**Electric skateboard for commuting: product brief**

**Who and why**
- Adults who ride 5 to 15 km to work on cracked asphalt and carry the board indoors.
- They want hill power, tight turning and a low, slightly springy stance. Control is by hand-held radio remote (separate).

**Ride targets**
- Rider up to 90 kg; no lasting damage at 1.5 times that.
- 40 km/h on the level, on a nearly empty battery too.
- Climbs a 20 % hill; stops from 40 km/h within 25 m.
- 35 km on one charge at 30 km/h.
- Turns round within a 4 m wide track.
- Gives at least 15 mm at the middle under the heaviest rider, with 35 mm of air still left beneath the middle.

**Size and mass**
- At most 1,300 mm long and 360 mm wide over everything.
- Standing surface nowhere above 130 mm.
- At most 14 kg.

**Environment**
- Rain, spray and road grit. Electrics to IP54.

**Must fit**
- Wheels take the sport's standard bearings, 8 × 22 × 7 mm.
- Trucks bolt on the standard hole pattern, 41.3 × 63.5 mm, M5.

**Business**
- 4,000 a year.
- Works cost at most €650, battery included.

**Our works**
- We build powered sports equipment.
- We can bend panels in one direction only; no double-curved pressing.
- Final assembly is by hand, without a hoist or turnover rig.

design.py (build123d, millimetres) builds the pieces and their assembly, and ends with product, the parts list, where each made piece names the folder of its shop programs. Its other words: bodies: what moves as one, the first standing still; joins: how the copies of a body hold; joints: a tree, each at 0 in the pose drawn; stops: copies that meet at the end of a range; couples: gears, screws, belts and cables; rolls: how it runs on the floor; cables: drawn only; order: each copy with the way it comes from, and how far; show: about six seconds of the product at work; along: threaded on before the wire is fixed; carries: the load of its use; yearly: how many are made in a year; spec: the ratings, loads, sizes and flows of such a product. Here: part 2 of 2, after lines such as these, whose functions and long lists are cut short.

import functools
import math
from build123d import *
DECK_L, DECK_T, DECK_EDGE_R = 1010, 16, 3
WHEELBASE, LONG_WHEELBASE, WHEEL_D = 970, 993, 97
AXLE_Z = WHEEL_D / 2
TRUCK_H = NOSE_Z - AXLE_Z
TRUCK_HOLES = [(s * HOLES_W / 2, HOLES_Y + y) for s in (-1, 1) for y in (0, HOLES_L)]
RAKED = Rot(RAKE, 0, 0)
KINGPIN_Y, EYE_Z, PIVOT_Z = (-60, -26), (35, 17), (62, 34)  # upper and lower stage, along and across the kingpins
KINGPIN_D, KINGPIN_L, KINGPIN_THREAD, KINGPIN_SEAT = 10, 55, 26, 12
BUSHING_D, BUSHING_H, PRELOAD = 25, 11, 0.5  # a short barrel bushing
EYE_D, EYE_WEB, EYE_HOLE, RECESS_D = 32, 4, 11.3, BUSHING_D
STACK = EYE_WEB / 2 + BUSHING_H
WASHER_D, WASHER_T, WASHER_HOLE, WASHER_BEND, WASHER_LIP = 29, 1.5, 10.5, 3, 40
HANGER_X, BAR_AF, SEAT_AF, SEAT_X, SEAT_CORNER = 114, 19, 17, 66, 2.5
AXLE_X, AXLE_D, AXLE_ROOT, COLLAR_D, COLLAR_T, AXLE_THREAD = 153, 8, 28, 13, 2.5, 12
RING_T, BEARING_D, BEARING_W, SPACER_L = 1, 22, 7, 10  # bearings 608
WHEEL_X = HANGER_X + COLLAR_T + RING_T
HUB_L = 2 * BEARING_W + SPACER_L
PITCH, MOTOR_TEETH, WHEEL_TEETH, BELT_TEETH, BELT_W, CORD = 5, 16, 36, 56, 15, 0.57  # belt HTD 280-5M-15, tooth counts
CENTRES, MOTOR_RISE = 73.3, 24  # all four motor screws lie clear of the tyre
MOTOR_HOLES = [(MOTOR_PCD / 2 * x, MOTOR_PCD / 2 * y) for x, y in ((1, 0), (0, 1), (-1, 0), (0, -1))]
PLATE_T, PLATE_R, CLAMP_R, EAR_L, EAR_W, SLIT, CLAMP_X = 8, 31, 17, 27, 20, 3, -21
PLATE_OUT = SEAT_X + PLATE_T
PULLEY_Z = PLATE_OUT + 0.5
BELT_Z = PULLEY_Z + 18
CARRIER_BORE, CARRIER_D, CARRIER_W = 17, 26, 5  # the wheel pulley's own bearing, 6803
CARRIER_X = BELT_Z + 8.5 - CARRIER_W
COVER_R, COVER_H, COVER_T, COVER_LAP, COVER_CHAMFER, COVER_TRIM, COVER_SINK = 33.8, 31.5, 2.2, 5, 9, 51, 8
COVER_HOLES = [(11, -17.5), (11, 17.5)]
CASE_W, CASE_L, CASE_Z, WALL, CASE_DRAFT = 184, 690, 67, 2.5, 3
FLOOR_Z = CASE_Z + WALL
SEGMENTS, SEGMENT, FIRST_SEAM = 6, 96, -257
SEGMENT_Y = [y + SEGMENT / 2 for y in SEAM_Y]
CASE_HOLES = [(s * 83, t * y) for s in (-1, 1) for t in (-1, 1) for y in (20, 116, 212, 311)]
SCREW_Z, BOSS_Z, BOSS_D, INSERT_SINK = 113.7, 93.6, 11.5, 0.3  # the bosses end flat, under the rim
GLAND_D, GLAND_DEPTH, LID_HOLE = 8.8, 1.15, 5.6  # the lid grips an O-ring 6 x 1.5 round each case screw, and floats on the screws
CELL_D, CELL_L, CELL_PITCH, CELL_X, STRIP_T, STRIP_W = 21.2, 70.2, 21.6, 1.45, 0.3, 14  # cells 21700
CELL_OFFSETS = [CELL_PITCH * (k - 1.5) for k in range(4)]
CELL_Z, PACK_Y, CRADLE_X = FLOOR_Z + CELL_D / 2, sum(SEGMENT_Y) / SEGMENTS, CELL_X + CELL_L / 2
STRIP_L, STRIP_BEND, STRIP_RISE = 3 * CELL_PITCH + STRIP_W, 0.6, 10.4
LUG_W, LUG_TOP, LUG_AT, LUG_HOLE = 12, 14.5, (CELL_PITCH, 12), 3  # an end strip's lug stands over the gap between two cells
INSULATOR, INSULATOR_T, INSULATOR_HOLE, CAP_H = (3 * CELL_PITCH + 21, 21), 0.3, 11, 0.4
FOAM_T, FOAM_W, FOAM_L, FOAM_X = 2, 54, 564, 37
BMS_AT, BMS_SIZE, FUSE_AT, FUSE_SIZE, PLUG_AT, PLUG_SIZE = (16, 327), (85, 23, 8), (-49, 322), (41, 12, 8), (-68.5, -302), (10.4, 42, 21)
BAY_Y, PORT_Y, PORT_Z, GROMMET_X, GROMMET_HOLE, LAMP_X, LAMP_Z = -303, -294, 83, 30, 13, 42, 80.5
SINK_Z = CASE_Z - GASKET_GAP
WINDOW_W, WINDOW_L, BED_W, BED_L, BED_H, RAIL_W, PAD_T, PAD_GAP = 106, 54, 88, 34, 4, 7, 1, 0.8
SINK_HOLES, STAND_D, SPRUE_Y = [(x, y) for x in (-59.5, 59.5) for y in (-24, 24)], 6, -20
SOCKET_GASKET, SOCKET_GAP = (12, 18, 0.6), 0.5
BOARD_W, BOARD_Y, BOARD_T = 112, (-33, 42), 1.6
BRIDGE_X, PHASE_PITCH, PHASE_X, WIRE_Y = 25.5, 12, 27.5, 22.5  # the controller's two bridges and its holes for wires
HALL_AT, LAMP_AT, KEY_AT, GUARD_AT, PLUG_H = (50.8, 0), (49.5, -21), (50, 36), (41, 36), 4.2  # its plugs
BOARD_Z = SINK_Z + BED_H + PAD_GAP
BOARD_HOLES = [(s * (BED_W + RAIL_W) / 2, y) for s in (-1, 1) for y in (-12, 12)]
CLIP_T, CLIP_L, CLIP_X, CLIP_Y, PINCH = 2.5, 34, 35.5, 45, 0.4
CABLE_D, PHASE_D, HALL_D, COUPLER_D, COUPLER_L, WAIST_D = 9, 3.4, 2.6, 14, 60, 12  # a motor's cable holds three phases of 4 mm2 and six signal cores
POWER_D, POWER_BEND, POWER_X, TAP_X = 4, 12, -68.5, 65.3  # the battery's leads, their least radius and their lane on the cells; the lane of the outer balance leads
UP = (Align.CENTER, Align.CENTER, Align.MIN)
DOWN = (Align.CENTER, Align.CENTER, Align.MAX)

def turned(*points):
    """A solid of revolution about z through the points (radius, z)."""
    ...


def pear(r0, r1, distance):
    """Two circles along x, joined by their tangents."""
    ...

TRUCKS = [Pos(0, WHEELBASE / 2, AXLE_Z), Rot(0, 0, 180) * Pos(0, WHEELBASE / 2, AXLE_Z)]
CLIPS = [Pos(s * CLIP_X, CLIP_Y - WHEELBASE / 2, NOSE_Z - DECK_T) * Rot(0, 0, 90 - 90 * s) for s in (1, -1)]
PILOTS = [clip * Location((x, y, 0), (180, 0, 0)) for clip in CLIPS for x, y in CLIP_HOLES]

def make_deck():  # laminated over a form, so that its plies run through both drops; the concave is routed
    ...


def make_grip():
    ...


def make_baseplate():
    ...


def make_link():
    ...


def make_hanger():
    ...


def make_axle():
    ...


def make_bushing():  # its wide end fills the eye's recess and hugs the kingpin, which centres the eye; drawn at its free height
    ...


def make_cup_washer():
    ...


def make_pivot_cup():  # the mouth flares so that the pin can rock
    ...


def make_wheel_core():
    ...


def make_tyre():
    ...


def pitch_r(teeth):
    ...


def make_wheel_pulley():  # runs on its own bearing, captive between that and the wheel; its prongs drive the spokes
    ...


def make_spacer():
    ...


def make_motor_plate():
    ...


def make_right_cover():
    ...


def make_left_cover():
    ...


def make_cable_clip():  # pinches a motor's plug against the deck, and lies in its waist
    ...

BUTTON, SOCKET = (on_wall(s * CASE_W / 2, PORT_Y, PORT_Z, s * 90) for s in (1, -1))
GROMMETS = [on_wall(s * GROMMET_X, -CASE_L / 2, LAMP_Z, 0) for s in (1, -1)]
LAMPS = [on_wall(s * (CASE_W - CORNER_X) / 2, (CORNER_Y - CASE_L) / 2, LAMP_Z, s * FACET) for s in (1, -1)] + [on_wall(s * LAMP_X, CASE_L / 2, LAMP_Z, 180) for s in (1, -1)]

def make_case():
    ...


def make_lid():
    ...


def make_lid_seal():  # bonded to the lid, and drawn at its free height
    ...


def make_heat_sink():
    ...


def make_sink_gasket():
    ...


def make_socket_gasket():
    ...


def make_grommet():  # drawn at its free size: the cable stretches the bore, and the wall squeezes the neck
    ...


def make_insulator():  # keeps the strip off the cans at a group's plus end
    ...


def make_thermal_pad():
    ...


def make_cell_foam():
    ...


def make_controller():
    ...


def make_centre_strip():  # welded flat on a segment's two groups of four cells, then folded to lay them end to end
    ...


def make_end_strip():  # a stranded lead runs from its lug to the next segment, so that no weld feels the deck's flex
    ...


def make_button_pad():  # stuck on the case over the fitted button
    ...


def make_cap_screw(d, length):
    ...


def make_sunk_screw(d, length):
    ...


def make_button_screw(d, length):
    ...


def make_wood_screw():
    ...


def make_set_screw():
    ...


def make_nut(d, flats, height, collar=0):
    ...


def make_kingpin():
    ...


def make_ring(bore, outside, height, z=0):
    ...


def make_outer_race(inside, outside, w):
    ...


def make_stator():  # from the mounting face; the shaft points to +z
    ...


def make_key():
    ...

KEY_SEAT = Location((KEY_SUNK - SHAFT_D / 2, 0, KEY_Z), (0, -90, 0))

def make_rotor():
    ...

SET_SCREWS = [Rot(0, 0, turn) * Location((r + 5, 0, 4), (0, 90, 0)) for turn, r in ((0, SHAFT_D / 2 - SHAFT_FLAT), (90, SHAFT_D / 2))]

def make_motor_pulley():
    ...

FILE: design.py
def make_belt():
    big, small = pitch_r(WHEEL_TEETH), pitch_r(MOTOR_TEETH)
    path = pear(big, small, CENTRES).wire()
    start = path.param_at_point((CENTRES + small, 0, 0))
    with BuildPart() as belt:
        with BuildSketch():
            add(pear(big + 1.2, small + 1.2, CENTRES))
            add(pear(big - CORD, small - CORD, CENTRES), mode=Mode.SUBTRACT)
            along = [(start + k / BELT_TEETH) % 1 for k in range(BELT_TEETH)]
            with Locations(*[Plane(path @ u, x_dir=path % u, z_dir=(0, 0, 1)) for u in along]):
                Trapezoid(3.2, 2.4, 70, align=(Align.CENTER, Align.MIN))
        extrude(amount=BELT_W / 2, both=True)
    return belt.part

def make_cell():
    return turned((0, 0), (CELL_D / 2, 0), (CELL_D / 2, CELL_L - CAP_H), (5, CELL_L - CAP_H), (5, CELL_L), (0, CELL_L))


def make_block(length, width, height):
    with BuildPart() as block:
        Box(length, width, height, align=UP)
        fillet(block.edges().filter_by(Axis.Z), 2)
    return block.part


def make_motor_plug():  # both halves, mated
    r, waist, shoulder, end = COUPLER_D / 2, WAIST_D / 2, CLIP_L / 2 + 0.1, COUPLER_L / 2
    half = [(waist, 0.4), (waist, shoulder), (r, shoulder), (r, end - 8), (CABLE_D / 2 + 1, end), (0, end)]
    return turned(*[(x, -z) for x, z in half[::-1]], (waist - 0.5, 0), *half)


def make_lamp():
    with BuildPart() as lamp:
        with BuildSketch():
            RectangleRounded(29, 15, 2)
        extrude(amount=2, taper=20)
        Cylinder(2.95, WALL + 1.5, align=DOWN)
    return lamp.part


def make_button_body():
    with BuildPart() as body:
        add(turned((0, -18), (5, -18), (5, -12), (6, -12), (6, 0), (7, 0), (7, 0.7), (6.2, 1.5), (4.6, 1.5), (4.6, -2.5), (0, -2.5)))
        with Locations((-2.5, 0, -18), (2.5, 0, -18)):
            Box(0.5, 2.2, 5, align=DOWN)
    return body.part


def make_button_plunger():
    return turned((0, -1), (4.5, -1), (4.5, 1.8), (0, 1.8))


def make_socket():  # from its flange
    with BuildPart() as shell:
        add(turned((0, -6.5), (6, -6.5), (6, -2), (7.5, -2), (7.5, 0), (6, 0), (6, 9.5), (4.8, 9.5), (4.8, 1), (0, 1)))
        with Locations((-2.7, 0, -10), (2.7, 0, -10)):
            Cylinder(0.5, 18, align=UP)
    return shell.part


def make_socket_cap():
    return turned((5.75, 0), (7.5, 0), (7.5, 5.5), (7, 6), (0, 6), (0, 4.5), (5.75, 4.5))


# Places
FLIP = Rot(180, 0, 0)
FRONT, REAR = (truck * RAKED for truck in TRUCKS)
KINGPINS = [truck * Pos(0, y, z) for truck in (FRONT, REAR) for y, z in zip(KINGPIN_Y, EYE_Z)]
PIVOTS = [truck * Pos(0, 0, z) for truck in (FRONT, REAR) for z in PIVOT_Z]
TO_MOTOR = (0, -math.cos(math.radians(MOTOR_RISE)), math.sin(math.radians(MOTOR_RISE)))
ENDS = [Plane((0, y, AXLE_Z), x_dir=TO_MOTOR, z_dir=(s, 0, 0)).location for y in (WHEELBASE / 2, -WHEELBASE / 2) for s in (1, -1)]
WHEELS = [end * Pos(0, 0, WHEEL_X) for end in ENDS]
DRIVES = ENDS[2:]
MOTORS = [drive * Pos(CENTRES, 0, SEAT_X) for drive in DRIVES]
PLATES = [DRIVES[0] * Pos(0, 0, z) for z in (SEAT_X, -PLATE_OUT)]
PULLEYS = [drive * Pos(CENTRES, 0, PULLEY_Z) for drive in DRIVES]
BOLTS = [truck * Pos(x, y, TRUCK_H) for truck in TRUCKS for x, y in TRUCK_HOLES]
NUT_SEATS = [bolt * Pos(0, 0, -DECK_T) * FLIP for bolt in BOLTS]
SINK = Pos(0, BAY_Y, SINK_Z)

COUPLERS = [clip * Location((0, 0, -COUPLER_D / 2), (90, 0, 0)) for clip in CLIPS]

# The pack's series path snakes across each segment, from minus at the rear left to plus at the front left. Each group is (side, segment, plus end outward).
GROUPS = [(s, k, (k % 2 == 0) == (s > 0)) for k in range(SEGMENTS) for s in ((-1, 1), (1, -1))[k % 2]]
CELLS = [Location((s * (CELL_X + (0 if out else CELL_L)), SEGMENT_Y[k] + d, CELL_Z), (0, 90 * s * (1 if out else -1), 0)) for s, k, out in GROUPS for d in CELL_OFFSETS]

INSULATORS = [Plane((s * (CELL_X + (CELL_L - CAP_H if out else CAP_H)), SEGMENT_Y[k], CELL_Z), x_dir=(0, 1, 0), z_dir=(s if out else -s, 0, 0)).location for s, k, out in GROUPS]
END_STRIPS = [Plane((s * (CELL_X + CELL_L + STRIP_T / 2), SEGMENT_Y[k], CELL_Z), x_dir=(0, 1 if out else -1, 0), z_dir=(1 if out else -1, 0, 0)).offset(-STRIP_T / 2).location for s, k, out in GROUPS]

if __name__ == "__main__":
    grip, baseplate, link, hanger, axle, bushing, cup_washer, pivot_cup = make_grip(), make_baseplate(), make_link(), make_hanger(), make_axle(), make_bushing(), make_cup_washer(), make_pivot_cup()
    core, tyre, spacer, wheel_pulley, plate = make_wheel_core(), make_tyre(), make_spacer(), make_wheel_pulley(), make_motor_plate()
    centre_strip, end_strip, cell, lamp, grommet = make_centre_strip(), make_end_strip(), make_cell(), make_lamp(), make_grommet()
    stator, rotor, motor_pulley, belt, kingpin, outer_race = make_stator(), make_rotor(), make_motor_pulley(), make_belt(), make_kingpin(), make_outer_race(12.6, BEARING_D, BEARING_W)
    inner_race, speed_ring, washer, insert = make_ring(AXLE_D, 12.5, BEARING_W), make_ring(8.1, 12, RING_T), make_ring(5.3, 10, 1), make_ring(4, 5, 8, -8)
    kingpin_nut, axle_nut, truck_nut = make_nut(10, 16, 8.4, 3), make_nut(8, 13, 6.8, 2.4), make_nut(5, 8, 4.7, 1.5)
    truck_screw, case_screw, sink_screw, set_screw = make_sunk_screw(5, 25), make_sunk_screw(4, 30), make_button_screw(3, 8), make_set_screw()
    motor_screw, clamp_screw, cover_screw = make_cap_screw(4, 16), make_cap_screw(4, 20), make_cap_screw(3, 30)
    pulley_outer, pulley_inner, motor_washer = make_outer_race(20, CARRIER_D, CARRIER_W), make_ring(CARRIER_BORE, 19.9, CARRIER_W), make_ring(4.3, 9, 0.8)
    clip, clip_screw, insulator, o_ring = make_cable_clip(), make_wood_screw(), make_insulator(), Torus(3.75, 0.75)
    key, motor_plug, cell_foam = make_key(), make_motor_plug(), make_cell_foam()
    assembly = Compound(children=[
        Location() * make_deck(),  # Deck-1
        *[Rot(0, 0, turn) * grip for turn in (0, 180)],  # Grip
        *[truck * baseplate for truck in TRUCKS],  # Baseplate
        *[truck * link for truck in (FRONT, REAR)],  # Link
        *[truck * hanger for truck in (FRONT, REAR)],  # Hanger
        *[place * pivot_cup for place in PIVOTS],  # Pivot cup
        *[eye * Pos(0, 0, STACK + KINGPIN_SEAT) * kingpin for eye in KINGPINS],  # Kingpin
        *[eye * side * Pos(0, 0, EYE_WEB / 2 - PRELOAD) * bushing for eye in KINGPINS for side in (Location(), FLIP)],  # Bushing
        *[eye * Pos(0, 0, -STACK) * cup_washer for eye in KINGPINS],  # Cup washer
        *[eye * Pos(0, 0, -STACK - WASHER_T) * FLIP * kingpin_nut for eye in KINGPINS],  # Kingpin nut
        *[place * truck_screw for place in BOLTS],  # Truck screw
        *[place * washer for place in NUT_SEATS],  # Truck washer
        *[place * Pos(0, 0, 1) * truck_nut for place in NUT_SEATS],  # Truck nut
        *[place * motor_plug for place in COUPLERS],  # Motor plug
        *[place * clip for place in CLIPS],  # Cable clip
        *[place * Pos(0, 0, CLIP_T) * clip_screw for place in PILOTS],  # Clip screw
        *[end * Pos(0, 0, HANGER_X) * axle for end in ENDS],  # Axle
        *[wheel * core for wheel in WHEELS],  # Wheel core
        *[wheel * tyre for wheel in WHEELS],  # Tyre
        *[wheel * Pos(0, 0, z) * outer_race for wheel in WHEELS for z in (0, HUB_L - BEARING_W)],  # Outer race
        *[wheel * Pos(0, 0, z) * inner_race for wheel in WHEELS for z in (0, HUB_L - BEARING_W)],  # Inner race
        *[wheel * Pos(0, 0, BEARING_W) * spacer for wheel in WHEELS],  # Spacer
        *[wheel * Pos(0, 0, z) * speed_ring for wheel in WHEELS for z in (-RING_T, HUB_L)],  # Speed ring
        *[wheel * Pos(0, 0, HUB_L + RING_T) * axle_nut for wheel in WHEELS],  # Axle nut
        *[wheel * wheel_pulley for wheel in WHEELS[2:]],  # Wheel pulley
        *[drive * Pos(0, 0, CARRIER_X) * pulley_outer for drive in DRIVES],  # Pulley outer race
        *[drive * Pos(0, 0, CARRIER_X) * pulley_inner for drive in DRIVES],  # Pulley inner race
        *[place * plate for place in PLATES],  # Motor plate
        *[place * Location((CLAMP_X, -EAR_W / 2, PLATE_T / 2), (90, 0, 0)) * clamp_screw for place in PLATES],  # Clamp screw
        *[place * stator for place in MOTORS],  # Stator
        *[place * rotor for place in MOTORS],  # Rotor
        *[place * Pos(x, y, PLATE_T) * motor_washer for place in MOTORS for x, y in MOTOR_HOLES],  # Motor washer
        *[place * Pos(x, y, PLATE_T + 0.8) * motor_screw for place in MOTORS for x, y in MOTOR_HOLES],  # Motor screw
        *[place * KEY_SEAT * key for place in MOTORS],  # Key
        *[place * motor_pulley for place in PULLEYS],  # Motor pulley
        *[place * hole * set_screw for place in PULLEYS for hole in SET_SCREWS],  # Set screw
        *[drive * Pos(0, 0, BELT_Z) * belt for drive in DRIVES],  # Belt
        MOTORS[0] * Pos(0, 0, PLATE_T) * make_right_cover(),  # Right cover-1
        MOTORS[1] * Pos(0, 0, PLATE_T) * make_left_cover(),  # Left cover-1
        *[place * Pos(x, y, PLATE_T + COVER_H - COVER_SINK) * cover_screw for place in MOTORS for x, y in COVER_HOLES],  # Cover screw
        Location() * make_case(),  # Case-1
        Location() * make_lid(),  # Lid-1
        Location() * make_lid_seal(),  # Lid seal-1
        *[Pos(x, y, BOSS_Z - INSERT_SINK) * insert for x, y in CASE_HOLES],  # Insert
        *[Pos(x, y, BOSS_Z + GLAND_DEPTH / 2) * o_ring for x, y in CASE_HOLES],  # O-ring
        *[Pos(x, y, SCREW_Z) * case_screw for x, y in CASE_HOLES],  # Case screw
        SINK * make_heat_sink(),  # Heat sink-1
        SINK * make_sink_gasket(),  # Sink gasket-1
        *[Pos(x, BAY_Y + y, FLOOR_Z) * sink_screw for x, y in SINK_HOLES],  # Sink screw
        SINK * Pos(0, 0, BED_H) * make_thermal_pad(),  # Thermal pad-1
        Pos(0, BAY_Y, BOARD_Z) * make_controller(),  # Controller-1
        *[Pos(x, BAY_Y + y, BOARD_Z + BOARD_T) * sink_screw for x, y in BOARD_HOLES],  # Board screw
        *[place * cell for place in CELLS],  # Cell
        *[place * insulator for place in INSULATORS],  # Insulator

        *[Pos(0, y, CELL_Z) * centre_strip for y in SEGMENT_Y],  # Centre strip
        *[place * end_strip for place in END_STRIPS],  # End strip
        *[Pos(s * FOAM_X, PACK_Y, CELL_Z + CELL_D / 2) * cell_foam for s in (1, -1)],  # Cell foam
        Pos(*BMS_AT, FLOOR_Z) * make_block(*BMS_SIZE),  # BMS-1
        Pos(*FUSE_AT, FLOOR_Z) * make_block(*FUSE_SIZE),  # Main fuse-1
        Pos(*PLUG_AT, FLOOR_Z) * make_block(*PLUG_SIZE),  # Battery plug-1
        *[place * lamp for place in LAMPS[:2]],  # Tail lamp
        *[place * lamp for place in LAMPS[2:]],  # Head lamp

        *[place * grommet for place in GROMMETS],  # Grommet
        BUTTON * make_button_pad(),  # Button pad-1
        BUTTON * make_button_body(),  # Button body-1
        BUTTON * make_button_plunger(),  # Button plunger-1
        BUTTON * Pos(0, 0, -WALL) * FLIP * make_nut(12, 14, 2.5),  # Button nut-1
        SOCKET * Pos(0, 0, -WALL - SOCKET_GAP) * make_socket(),  # Charge socket-1
        SOCKET * Pos(0, 0, -WALL) * FLIP * make_socket_gasket(),  # Socket gasket-1
        SOCKET * make_nut(12, 14, 2),  # Socket nut-1
        SOCKET * Pos(0, 0, 2) * make_socket_cap(),  # Socket cap-1
    ])


def of(name, *numbers):
    return [f"{name}-{n}" for n in numbers]


def every(name, count, first=1):
    return of(name, *range(first, first + count))


def at(place, *point):
    return tuple((place * Pos(*(point or (0, 0, 0)))).position)


def way(place, *direction):
    return tuple(Vector(at(place, *(direction or (0, 0, 1)))) - place.position)


def put(copies, direction, travel):
    return {"put": copies if isinstance(copies, list) else [copies], "from": direction, "travel": travel}


def made(name, material, finish, **more):
    return {name: {"folder": name.lower().replace(" ", "_"), "material": material, "finish": finish, **more}}


def bought(name, what, finish, material=None, grams=None, **more):
    return {name: {"bought": what, "finish": finish, **({"material": material, "grams": grams} if material else {}), **more}}


def thread(male, d, pitch, start, end):
    return {"male": male, "d": d, "pitch": pitch, "from": start, "to": end}


def steering_stop(stage):
    """The swing at which the eye's hole meets the kingpin."""
    tilt = math.acos(KINGPIN_D / math.hypot(EYE_HOLE, EYE_WEB)) - math.atan2(EYE_WEB, EYE_HOLE)
    slope = math.atan2(PIVOT_Z[stage] - EYE_Z[stage], -KINGPIN_Y[stage])
    return round(math.degrees(math.acos((math.cos(tilt) - math.sin(slope) ** 2) / math.cos(slope) ** 2)), 1)


def steering(name, on, moves, n, eye):
    swing = steering_stop((n - 1) % 2)
    return {"name": name, "type": "hinge", "on": on, "moves": moves, "at": at(KINGPINS[n - 1]), "axis": tuple((PIVOTS[n - 1].position - KINGPINS[n - 1].position).normalized()),
            "range": [-swing, swing], "holds_by": [f"Bushing-{2 * n}", eye]}


def kingpin_parts(n):
    return [f"{name}-{n}" for name in ("Kingpin", "Cup washer", "Kingpin nut", "Pivot cup")] + of("Bushing", 2 * n - 1, 2 * n)


def axle_parts(n):
    return [f"{name}-{n}" for name in ("Axle", "Spacer", "Axle nut")] + of("Inner race", 2 * n - 1, 2 * n) + of("Speed ring", 2 * n - 1, 2 * n)


def wheel_steps(n):
    out, inward = way(ENDS[n - 1]), way(ENDS[n - 1], 0, 0, -1)
    return [{"group": f"wheel {n}", "steps": [
        {"put": [f"Wheel core-{n}"]}, put(f"Tyre-{n}", out, 60),  # the tyre is moulded round the core
        put([f"Outer race-{2 * n - 1}", f"Inner race-{2 * n - 1}"], inward, 25), put(f"Spacer-{n}", out, 45),
        put([f"Outer race-{2 * n}", f"Inner race-{2 * n}"], out, 35),
        *([put(f"Wheel pulley-{n - 2}", inward, 30), put([f"Pulley outer race-{n - 2}", f"Pulley inner race-{n - 2}"], inward, 25)] if n > 2 else [])]},
        put(f"Speed ring-{2 * n - 1}", out, 45), put(f"@wheel {n}", out, 80), put(f"Speed ring-{2 * n}", out, 30), put(f"Axle nut-{n}", out, 30)]


def drive_steps(n):
    out, inward = way(DRIVES[n - 1]), way(DRIVES[n - 1], 0, 0, -1)
    return [{"group": f"drive {n}", "steps": [
        {"put": [f"Motor plate-{n}"]}, put([f"Stator-{n}", f"Rotor-{n}"], inward, 45), put(f"Key-{n}", way(MOTORS[n - 1] * KEY_SEAT), 10), put(f"Motor pulley-{n}", out, 35),
        *[put(f"Set screw-{2 * n - 1 + k}", way(PULLEYS[n - 1] * hole), 12) for k, hole in enumerate(SET_SCREWS)],
        put(every("Motor washer", 4, 4 * n - 3), out, 35), put(every("Motor screw", 3, 4 * n - 2), out, 50)]},
        put(f"@drive {n}", out, 160), put(f"Clamp screw-{n}", way(PLATES[n - 1], 0, -1, 0), 30),
        {"put": [f"Belt-{n}"], "in_place": "wound"},  # the endless belt is looped over the motor pulley and the axle before the wheel goes on
        *wheel_steps(n + 2), put(f"Motor screw-{4 * n - 3}", out, 50),  # the motor is pulled back until the belt is taut, and all four screws are tightened
        put(("Right cover-1", "Left cover-1")[n - 1], out, 100), put(of("Cover screw", 2 * n - 1, 2 * n), out, 45)]


def truck_steps(t, hanger_steps):
    up, down = (way((FRONT, REAR)[t - 1], 0, 0, z) for z in (1, -1))
    stack = lambda n, eye: [put(c, down, 60) for c in (f"Bushing-{2 * n - 1}", eye, f"Bushing-{2 * n}", f"Cup washer-{n}", f"Kingpin nut-{n}")]
    axles = [put(f"Axle-{n}", way(ENDS[n - 1]), 35) for n in (2 * t - 1, 2 * t)]
    return [{"group": f"truck {t}", "steps": [
        {"put": [f"Baseplate-{t}"]}, put(f"Pivot cup-{2 * t - 1}", down, 25), put(f"Kingpin-{2 * t - 1}", up, 90),
        {"group": f"link {t}", "steps": [{"put": [f"Link-{t}"]}, put(f"Pivot cup-{2 * t}", down, 20), put(f"Kingpin-{2 * t}", up, 90)]}, *stack(2 * t - 1, f"@link {t}"),
        {"group": f"hanger {t}", "steps": [{"put": [f"Hanger-{t}"]}, *axles, *hanger_steps]}, *stack(2 * t, f"@hanger {t}")]},
        put(f"@truck {t}", way(TRUCKS[t - 1], 0, 1, 0), 130), put(every("Truck screw", 4, 4 * t - 3), ABOVE, 35)]


def segment_steps(k):
    """Eight cells are welded up aside, and bedded in their pocket."""
    steps = [{"put": [f"Centre strip-{k + 1}"]}]
    for n in (2 * k + 1, 2 * k + 2):
        side, _, plus_out = GROUPS[n - 1]
        steps += [put(copies, (side, 0, 0), 10) for copies in [f"Insulator-{n}", every("Cell", 4, 4 * n - 3)][::-1 if plus_out else 1] + [f"End strip-{n}"]]
    return [{"group": f"segment {k + 1}", "steps": steps}, put(f"@segment {k + 1}", ABOVE, 35)]


def lead(d, colour, *points, start=()):  # the points lie inside the case
    return {"d": d, "finish": f"{colour} rubber", "through": [*start, *[["deck", p] for p in points]]}


def power_lead(colour, *corners):
    path = FilletPolyline(*corners, radius=POWER_BEND).wire()
    count = round(path.length / POWER_D)
    return lead(POWER_D, colour, *[tuple(path @ (k / count)) for k in range(count + 1)])


def on_board(x, y, z=0):
    return (x, BAY_Y + y, BOARD_Z + BOARD_T + z)


def on_bms(x, z=0):
    return (x, BMS_AT[1], FLOOR_Z + BMS_SIZE[2] + z)


def on_fuse(end, z=0):
    return (FUSE_AT[0] + 15 * end, FUSE_AT[1], FLOOR_Z + FUSE_SIZE[2] + z)


def on_plug(end, pole, out=0):
    return (PLUG_AT[0], PLUG_AT[1] + end * (PLUG_SIZE[1] / 2 + out), FLOOR_Z + PLUG_SIZE[2] / 2 + 5.4 * pole)


def lug(n, out=0, along=0, up=0):
    x, y, z = at(END_STRIPS[n], *LUG_AT, STRIP_T / 2)
    return (x + out * math.copysign(1, x), y + along, z + up)


def over_cells(x, d, start=FIRST_SEAM, lift=0):
    """The way of a lead on top of the pack, toward the nose."""
    return [(x, y, CELL_Z + CELL_D / 2 + d / 2 + lift) for y in range(round(start), round(SEGMENT_Y[-1]) + 40, 12)]


def side_cables(s):
    """One motor's cable to its plug, the controller's tail from that plug, and two lamps' leads."""
    n = (1 - s) // 2
    motor, grommet, y = MOTORS[n], GROMMETS[n], -WHEELBASE / 2
    rear, front = sorted((at(COUPLERS[n], 0, 0, end * COUPLER_L / 2) for end in (-1, 1)), key=lambda p: p[1])
    loop = [["rear hanger", at(motor, -PLATE_R + 0.5, 0, -3.5), way(motor, -1, 0, 0)], ["rear hanger", (s * 54, y - 9, 63), (s * 0.1, 1, 0.1)], ["rear hanger", (s * 67, y + 5, 82), (s * 0.4, -0.5, 1)],
            ["deck", (s * 60, y - 4, rear[2]), (-s, -0.4, 0.4)], ["deck", (s * 43, y - 1, rear[2]), (-s, 1, -0.5)], ["deck", rear, (0, 1, 0)]]  # slack for the full lean, bowed clear of the plate's edge
    tail = [["deck", p, (0, 1, 0)] for p in (front, at(grommet, 0, 0, 8), at(grommet, 0, 0, -WALL - 2))]
    fork, phases = at(grommet, 0, 0, -8), [s * PHASE_X + k * PHASE_PITCH for k in (-1, 0, 1)]
    hall, lamps = (s * HALL_AT[0], HALL_AT[1]), lambda pin, z: on_board(s * LAMP_AT[0] + 1.25 * pin, LAMP_AT[1] - 1, z)
    cables = [*[lead(d, "black", start=loop) for d in (CABLE_D, PHASE_D, PHASE_D, PHASE_D, HALL_D)], lead(CABLE_D, "black", start=tail),
              *[lead(PHASE_D, "blue", fork, on_board(x, -WIRE_Y - 3, 8), on_board(x, -WIRE_Y), start=tail) for x in phases],
              lead(HALL_D, "grey", fork, on_board(s * 35, -18, 8), on_board(*hall, 9), on_board(*hall, PLUG_H), start=tail)]
    for d, colour in ((-0.5, "red"), (0.5, "black")):
        cables += [lead(1.1, colour, at(LAMPS[n], 0, 2 * d, -WALL - 1.5), at(LAMPS[n], -s * 3, 2 * d, -10), lamps(d - 1, 9), lamps(d - 1, PLUG_H)),
                   lead(1.1, colour, lamps(d + 1, PLUG_H), lamps(d + 1, 12), on_board(s * 36, 10 + d, 16), on_board(s * (10 + d), 36, 18), *over_cells(s * (8.8 + 1.2 * d), 1.1),
                        (s * 20, BMS_AT[1], 87 + d), at(LAMPS[n + 2], 0, 2 * d, -10), at(LAMPS[n + 2], 0, 2 * d, -WALL - 1.5))]
    return cables


POWER_LEADS = [  # stranded, 5 mm2: a slack link over each fold; plus through the fuse, and minus, to the plug; and on to the controller
    *[lead(POWER_D, "black", lug(n), lug(n, 2.6, 4), lug(n, 3, SEGMENT / 2 - LUG_AT[0], -2), lug(n + 1, 2.6, -4), lug(n + 1)) for n in range(1, 2 * SEGMENTS - 1, 2)],
    power_lead("red", lug(-1), lug(-1, 3.3, 4), lug(-1, 3.2, 26, -5), on_fuse(-1)),
    power_lead("red", on_plug(1, 1), on_plug(1, 1, 11), *[(POWER_X, y, CELL_Z + (CELL_D + POWER_D) / 2) for y in (-252, 308)], (POWER_X, FUSE_AT[1] + 1, 88), on_fuse(0, 9), on_fuse(1)),
    power_lead("black", lug(0), lug(0, 3.3, -4), lug(0, 3.2, -35.5, -1.6), on_plug(1, -1, 9), on_plug(1, -1)),
    *[power_lead(colour, on_plug(-1, pole), on_plug(-1, pole, 13), on_board(-49, -33, z - 1), on_board(pole * PHASE_PITCH / 2 - 3, 3, z), on_board(pole * PHASE_PITCH / 2, WIRE_Y, z), on_board(pole * PHASE_PITCH / 2, WIRE_Y))
      for pole, colour, z in ((1, "red", 17.5), (-1, "black", 13))]]
TAPS = [*[([(0, y, CELL_Z + STRIP_RISE)], (-1) ** k * (3 + k // 2)) for k, y in enumerate(SEGMENT_Y)],  # an outer one leaves its lug's hole down the gap between two cells, clear of the strips' edges
        *[([lug(n), lug(n, -2.2, 0, -2.2), lug(n, -5, 1, -2.4)], math.copysign(TAP_X, lug(n)[0])) for n in (0, *range(1, 2 * SEGMENTS, 2))]]
SOCKET_PINS = [[at(SOCKET, x, 0, -WALL - SOCKET_GAP - z) for z in (10, 13)] for x in (-2.7, 2.7)]
SMALL_LEADS = [  # button; the BMS's stop line; charging, through the BMS's fuse; and a balance lead from each step of the pack
    *[lead(1.2, "black", at(BUTTON, x, 0, -23), on_board(60, 12 + x, 12), on_board(*KEY_AT, 10), on_board(*KEY_AT, PLUG_H)) for x in (-2.5, 2.5)],
    *[lead(0.9, "yellow", on_board(*GUARD_AT, PLUG_H), on_board(*GUARD_AT, 14), on_board(x + 8, 38, 18), *over_cells(x, 0.9), on_bms(x + 40, 5), on_bms(x + 40)) for x in (6, 7)],
    lead(1.6, "red", *SOCKET_PINS[0], (-76, -286, 86), (-74, -275, 91), *over_cells(-TAP_X, 1.6, lift=1.8), (-64, 316, 92.5), (-52, 322, 91), on_bms(-22, 6), on_bms(-20)),
    lead(1.6, "red", on_fuse(-1), on_fuse(-1, 4), on_fuse(1, 4), on_bms(-24, 3), on_bms(-24)),
    lead(1.6, "black", *SOCKET_PINS[1], (-76, -280, 90), lug(0, 3, -30, 1.5), lug(0, 3, -4, 1.5), lug(0)),
    *[lead(0.9, "white", *tap, *over_cells(x, 0.9, tap[0][1] + 6), (x, 316, 91), (0.7 * x, 322, 90), on_bms(2 * k, 5), on_bms(2 * k)) for k, (tap, x) in enumerate(TAPS)]]
ABOVE, BELOW = (0, 0, 1), (0, 0, -1)
BLACK, STEEL = "black plastic", "blackened steel"
MOTOR, PUSH, GX = "brushless outrunner motor, 63 across and 62 long, 150 KV, 44 V, 3000 W peak, with Hall sensors and thermistor, shaft 8 with keyway", "panel push button 12 mm, momentary, flush, 2 A", "GX aviation connector, 12 mm panel socket, 2 pins, 125 V, 5 A"
STAGES = [("front upper", "deck", "front link", 1, "Link-1"), ("front lower", "front link", "front hanger", 2, "Hanger-1"),
          ("rear upper", "rear link", "deck", 3, "Link-2"), ("rear lower", "rear hanger", "rear link", 4, "Hanger-2")]
WHEEL_NAMES = ["front right wheel", "front left wheel", "rear right wheel", "rear left wheel"]
MOTOR_NAMES = ["right motor", "left motor"]
WELDS = [(f"Centre strip-{k + 1}", every("Cell", 8, 8 * k + 1)) for k in range(SEGMENTS)] + [(f"End strip-{n + 1}", every("Cell", 4, 4 * n + 1)) for n in range(2 * SEGMENTS)]
lean = lambda angle: {"front upper": angle, "front lower": angle, "rear upper": angle, "rear lower": angle}

product = {
    "name": "Electric longboard with two belt drives",  # the radio remote and the charger are separate units
    "yearly": 4000,
    "pieces": {  # black steel is zinc plated and black passivated, and screws in metal that have no locknut carry threadlocker
        **made("Deck", "bamboo", "bamboo"),
        **made("Grip", "PET", "#303032 plastic", flexible=True),  # gritted, self-adhesive film
        **made("Baseplate", "aluminium A356", "black paint"),  # heat treated to T6 before it is machined
        **made("Link", "aluminium 6061-T6", "black paint"),  # this and the hanger are forged, then solution treated and aged to T6 before they are machined
        **made("Hanger", "aluminium 6061-T6", "black anodised"),
        **made("Axle", "alloy steel 42CrMo4", STEEL, threads=[thread(True, AXLE_D, 1.25, (0, 0, AXLE_X - HANGER_X - AXLE_THREAD), (0, 0, AXLE_X - HANGER_X))]),
        **made("Bushing", "TPU", "black rubber"),  # Shore 95A
        **made("Pivot cup", "TPU", "black rubber"),
        **made("Cup washer", "steel DC01", STEEL),
        **made("Cable clip", "PA6", BLACK),
        **made("Wheel core", "PA6-GF30", BLACK),
        **made("Tyre", "rubber", BLACK),
        **made("Spacer", "cold-heading steel C10C", "zinc steel"),
        **made("Wheel pulley", "PA6-GF30", BLACK),
        **made("Motor plate", "aluminium 6061-T6", "black anodised"),
        **made("Right cover", "ASA", BLACK),
        **made("Left cover", "ASA", BLACK),
        **made("Case", "PC-ABS V0", BLACK),
        **made("Lid", "ABS V0", BLACK),
        **made("Lid seal", "foam", "black rubber"),  # closed cells
        **made("Heat sink", "aluminium 6063-T6", "black anodised"),
        **made("Sink gasket", "foam", "black rubber"),  # closed cells
        **made("Socket gasket", "silicone", "black rubber"),
        **made("Grommet", "silicone", "black rubber"),
        **made("Insulator", "card", "card"),  # self-adhesive fish paper
        **made("Thermal pad", "silicone", "grey rubber"),  # filled with ceramic
        **made("Cell foam", "foam", "black rubber"),
        **made("Controller", "FR4", "green plastic"),
        **made("Centre strip", "copper", "copper"),  # this and the end strip are laser welded to the cells
        **made("End strip", "copper", "copper"),
        **made("Button pad", "rubber EPDM", "#242424 rubber"),  # self-adhesive
        **bought("Kingpin", "hexagon bolt with plain shank, M10 x 55, grade 10.9", STEEL, "steel", 45, threads=[thread(True, KINGPIN_D, 1.5, (0, 0, KINGPIN_THREAD - KINGPIN_L), (0, 0, -KINGPIN_L))]),
        **bought("Kingpin nut", "ISO7040 M10", STEEL),
        **bought("Truck screw", "ISO10642 M5x25", "stainless steel"),
        **bought("Truck washer", "ISO7089 M5", STEEL),
        **bought("Truck nut", "ISO7040 M5", STEEL),
        **bought("Outer race", "BEARING 608", STEEL),
        **bought("Inner race", "BEARING 608", "steel"),
        **bought("Pulley outer race", "BEARING 6803", STEEL),
        **bought("Pulley inner race", "BEARING 6803", "steel"),
        **bought("Motor washer", "ISO7089 M4", "stainless steel"),
        **bought("Speed ring", "shim ring 8 x 12 x 1, steel", "zinc steel", "steel", 0.5),
        **bought("Axle nut", "ISO7040 M8", STEEL),
        **bought("Clamp screw", "ISO4762 M4x20", "stainless steel"),
        **bought("Motor screw", "ISO4762 M4x16", "stainless steel"),
        **bought("Cover screw", "ISO4762 M3x30", "stainless steel"),
        **bought("Set screw", "ISO4026 M4x5", STEEL),
        **bought("Clip screw", "WOOD 3x10", "stainless steel"),
        **bought("O-ring", "ORING 6x1.5", "black rubber"),
        **bought("Case screw", "ISO10642 M4x30", STEEL),
        **bought("Insert", "INSERT M4x8", "brass"),
        **bought("Sink screw", "ISO7380 M3x8", "stainless steel"),
        **bought("Board screw", "ISO7380 M3x8", "stainless steel"),
        **bought("Stator", MOTOR, "black anodised", "aluminium and copper", 480, threads=[thread(False, 4, 0.7, (x, y, 0), (x, y, -9)) for x, y in MOTOR_HOLES]),
        **bought("Rotor", MOTOR, "#282626 paint", "steel", 340),
        **bought("Motor pulley", "timing pulley HTD 5M, 16 teeth, 15 mm belt, bore 8, keyway 3", "steel", "steel", 62, threads=[thread(False, 4, 0.7, at(hole, 0, 0, -4.5), at(hole, 0, 0, -0.5)) for hole in SET_SCREWS]),
        **bought("Key", "parallel key DIN6885 A 3 x 3 x 16, steel C45", "steel", "steel C45", 1.1),
        **bought("Belt", "timing belt round-tooth 5 mm, 15 wide, endless, 280 long, 56 teeth", "black rubber", "rubber", 14, flexible=True),
        **bought("Cell", "lithium-ion cell 21700, 3.6 V, 4 Ah, 35 A", "#3f7fbf plastic", "steel", 68),
        **bought("BMS", "battery protection board (BMS) 12S, 43.2 V, with balancing, thermistor, stop output and a 10 A charge port with fuse and blocking diode", "green plastic", "FR4", 22),  # it watches every group, and stops the drive through the controller
        **bought("Main fuse", "MIDI bolt-down fuse 80 A, 58 V, in shrink sleeve", BLACK, "copper", 12),
        **bought("Battery plug", "plug pair XT90-S, anti-spark, 2 poles, 90 A", "yellow plastic", "PA6", 16),
        **bought("Motor plug", "sealed in-line motor plug pair, 3 phases of 70 A peak and 6 signals, IP66, moulded on 9 mm cable", "black rubber", "rubber", 24),
        **bought("Tail lamp", "sealed LED lamp 12 V 1 W, red, smoked lens, self-adhesive", "#221a1a plastic", "PC", 3),
        **bought("Head lamp", "sealed LED lamp 12 V 1 W, white, self-adhesive", "clear", "PC", 3),
        **bought("Button body", PUSH, "stainless steel", "stainless steel 304", 7, threads=[thread(True, 12, 0.75, (0, 0, 0), (0, 0, -12))]),
        **bought("Button plunger", PUSH, "stainless steel", "stainless steel 304", 1),
        **bought("Button nut", "hex nut M12x0.75, 14 across flats, 2.5 high", "nickel", "brass", 1.2, threads=[thread(False, 12, 0.75, (0, 0, 0), (0, 0, 2.5))]),
        **bought("Charge socket", GX, "nickel", "zinc", 6, threads=[thread(True, 12, 1, (0, 0, 0), (0, 0, 9.5))]),
        **bought("Socket nut", "hex nut M12x1, 14 across flats, 2 high", "nickel", "brass", 1, threads=[thread(False, 12, 1, (0, 0, 0), (0, 0, 2))]),
        **bought("Socket cap", "rubber dust cap for a GX12 socket", "black rubber", "rubber", 0.7),
    },
    "bodies": {
        "rear hanger": ["Hanger-2"],
        "rear link": ["Link-2", *kingpin_parts(4)],
        "deck": [*kingpin_parts(1), *kingpin_parts(3), *every("Case screw", 16), *every("Insert", 16), *every("O-ring", 16), *every("Cell", 48), *every("Insulator", 12), *every("End strip", 12), *every("Centre strip", 6),
                 *[c for name in ("Truck screw", "Truck washer", "Truck nut") for c in every(name, 8)],
                 *[c for name in ("Clip screw", "Sink screw", "Board screw") for c in every(name, 4)],
                 *[c for name in ("Grip", "Baseplate", "Cable clip", "Motor plug", "Cell foam", "Tail lamp", "Head lamp", "Grommet") for c in every(name, 2)],
                 *[f"{name}-1" for name in ("Deck", "Case", "Lid", "Lid seal", "Heat sink", "Sink gasket", "Thermal pad", "Controller", "BMS", "Main fuse", "Battery plug",
                                            "Button pad", "Button body", "Button nut", "Charge socket", "Socket gasket", "Socket nut", "Socket cap")]],
        "button": ["Button plunger-1"],
        "front link": ["Link-1", *kingpin_parts(2)],
        "front hanger": ["Hanger-1", *axle_parts(1), *axle_parts(2)],
        **{name: [f"Wheel core-{n}", f"Tyre-{n}", *of("Outer race", 2 * n - 1, 2 * n), *([f"Wheel pulley-{n - 2}", f"Pulley outer race-{n - 2}"] if n > 2 else [])] for n, name in enumerate(WHEEL_NAMES, 1)},
        **{name: [f"Rotor-{n}", f"Key-{n}", f"Motor pulley-{n}", *of("Set screw", 2 * n - 1, 2 * n)] for n, name in enumerate(MOTOR_NAMES, 1)},
    },

    "joins": [
        *[[grip, "Deck-1", "glue"] for grip in every("Grip", 2)],
        *[[f"Pivot cup-{n}", seat, "press"] for n, seat in enumerate(("Baseplate-1", "Link-1", "Baseplate-2", "Link-2"), 1)],
        *[[f"Axle-{n}", f"Hanger-{(n + 1) // 2}", "press"] for n in range(1, 5)],
        *[[f"Tyre-{n}", f"Wheel core-{n}", "overmould"] for n in range(1, 5)],
        *[[f"Outer race-{n}", f"Wheel core-{(n + 1) // 2}", "press"] for n in range(1, 9)],
        *[[f"Wheel pulley-{n}", other, "press"] for n in (1, 2) for other in (f"Pulley outer race-{n}", f"Wheel core-{n + 2}")],
        *[[plate, "Hanger-2", "clamp"] for plate in every("Motor plate", 2)],
        *[[insert, "Case-1", "press"] for insert in every("Insert", 16)],  # knurled and melted in
        *[[f"Insulator-{n // 4 + 1}", f"Cell-{n + 1}", "glue"] for n in range(48)],
        *[[strip, cell, "weld"] for strip, cells in WELDS for cell in cells],
        *[[cell, "Case-1", "glue"] for cell in every("Cell", 48)],  # bedded in elastic adhesive
        *[[part, "Lid-1", "glue"] for part in ("Lid seal-1", *every("Cell foam", 2))],
        *[[ring, "Lid-1", "press"] for ring in every("O-ring", 16)],
        *[[part, "Case-1", "glue"] for part in ("BMS-1", "Main fuse-1", "Battery plug-1", "Button pad-1", *every("Tail lamp", 2), *every("Head lamp", 2))],
        *[[grommet, "Case-1", "snap"] for grommet in every("Grommet", 2)],
        ["Socket cap-1", "Charge socket-1", "press"],
        ["Thermal pad-1", "Heat sink-1", "glue"],  # it clings by its own tack
    ],

    "joints": [
        *[steering(*stage) for stage in STAGES],  # the bushings are springs that centre each stage, and keep no setting
        *[{"name": name, "type": "hinge", "on": "rear hanger" if n > 1 else "front hanger", "moves": name, "at": at(WHEELS[n]), "axis": (-1, 0, 0)} for n, name in enumerate(WHEEL_NAMES)],
        *[{"name": name, "type": "hinge", "on": "rear hanger", "moves": name, "at": at(MOTORS[n]), "axis": (-1, 0, 0)} for n, name in enumerate(MOTOR_NAMES)],
        {"name": "power", "type": "slide", "on": "deck", "moves": "button", "at": at(BUTTON), "axis": way(BUTTON, 0, 0, -1), "range": [0, 1.5]},
    ],
    "stops": [{"joint": name, "at": s * steering_stop((n - 1) % 2), "between": [eye, f"Kingpin-{n}"]} for name, _, _, n, eye in STAGES for s in (-1, 1)],
    "couples": [{"follows": WHEEL_NAMES[n + 1], "drive": MOTOR_NAMES[n - 1], "between": [f"Wheel pulley-{n}", f"Motor pulley-{n}"], "belt": f"Belt-{n}"} for n in (1, 2)],
    "rolls": {"along": (0, 1, 0), "wheels": [[name, f"Tyre-{n}"] for n, name in enumerate(WHEEL_NAMES, 1)], "driven_by": "rear right wheel"},
    "cables": [*side_cables(1), *side_cables(-1), *POWER_LEADS, *SMALL_LEADS],
    "order": [  # the case stays in its nest, with the lid lying on it, until the deck is screwed down on both
        {"put": ["Case-1"]}, put(every("Insert", 16), ABOVE, 15),
        *[put(name, way(place), 15) for name, place in zip(every("Grommet", 2) + every("Tail lamp", 2) + every("Head lamp", 2), GROMMETS + LAMPS)],
        put(["Button body-1", "Button plunger-1"], way(BUTTON), 30), put("Button nut-1", way(BUTTON, 0, 0, -1), 25), put("Button pad-1", way(BUTTON), 10),
        put("Socket gasket-1", way(SOCKET, 0, 0, -1), 5), put("Charge socket-1", way(SOCKET, 0, 0, -1), 15), put("Socket nut-1", way(SOCKET), 15), put("Socket cap-1", way(SOCKET), 15),
        put("Sink gasket-1", BELOW, 10), put("Heat sink-1", BELOW, 15), put(every("Sink screw", 4), ABOVE, 35),
        put("Thermal pad-1", ABOVE, 35), put("Controller-1", ABOVE, 35), put(every("Board screw", 4), ABOVE, 35),  # its tails, threaded through the grommets, are soldered in first
        *[step for k in range(SEGMENTS) for step in segment_steps(k)], put(["BMS-1", "Main fuse-1", "Battery plug-1"], ABOVE, 35),
        {"group": "lid", "steps": [{"put": ["Lid-1"]}, put(every("Cell foam", 2), BELOW, 10), put("Lid seal-1", BELOW, 15), put(every("O-ring", 16), BELOW, 15)]}, put("@lid", ABOVE, 20),
        {"group": "deck", "steps": [
            {"put": ["Deck-1"]}, put(every("Grip", 2), ABOVE, 30),
            *truck_steps(1, wheel_steps(1) + wheel_steps(2)), *truck_steps(2, drive_steps(1) + drive_steps(2)),
            put(every("Truck washer", 8), BELOW, 15), put(every("Truck nut", 8), BELOW, 15)]},
        put("@deck", ABOVE, 40), put(every("Case screw", 16), ABOVE, 35), put(every("Motor plug", 2), BELOW, 15), put(every("Cable clip", 2), BELOW, 15), put(every("Clip screw", 4), BELOW, 25),
    ],
    "show": [
        {"move": {"power": 1.5}, "seconds": 0.3}, {"light": True, "move": {"power": 0}, "seconds": 0.3},
        {"move": {"right motor": 720, "left motor": 720, **lean(1.6)}, "seconds": 1.5, "steady": True},
        {"move": {"right motor": 1800, "left motor": 1800, **lean(-1.6)}, "seconds": 2.4, "steady": True},
        {"move": {"right motor": 2430, "left motor": 2430, **lean(0)}, "seconds": 1.5, "steady": True},
    ],
    "carries": [{"on": ["Deck-1"], "newtons": 1000}],
    "spec": {"volts": 43.2, "watts": 2000, "grams": 12700, "ip": 54},  # the watts are lasting; for seconds the controller draws 140 A, about 5000 W
}
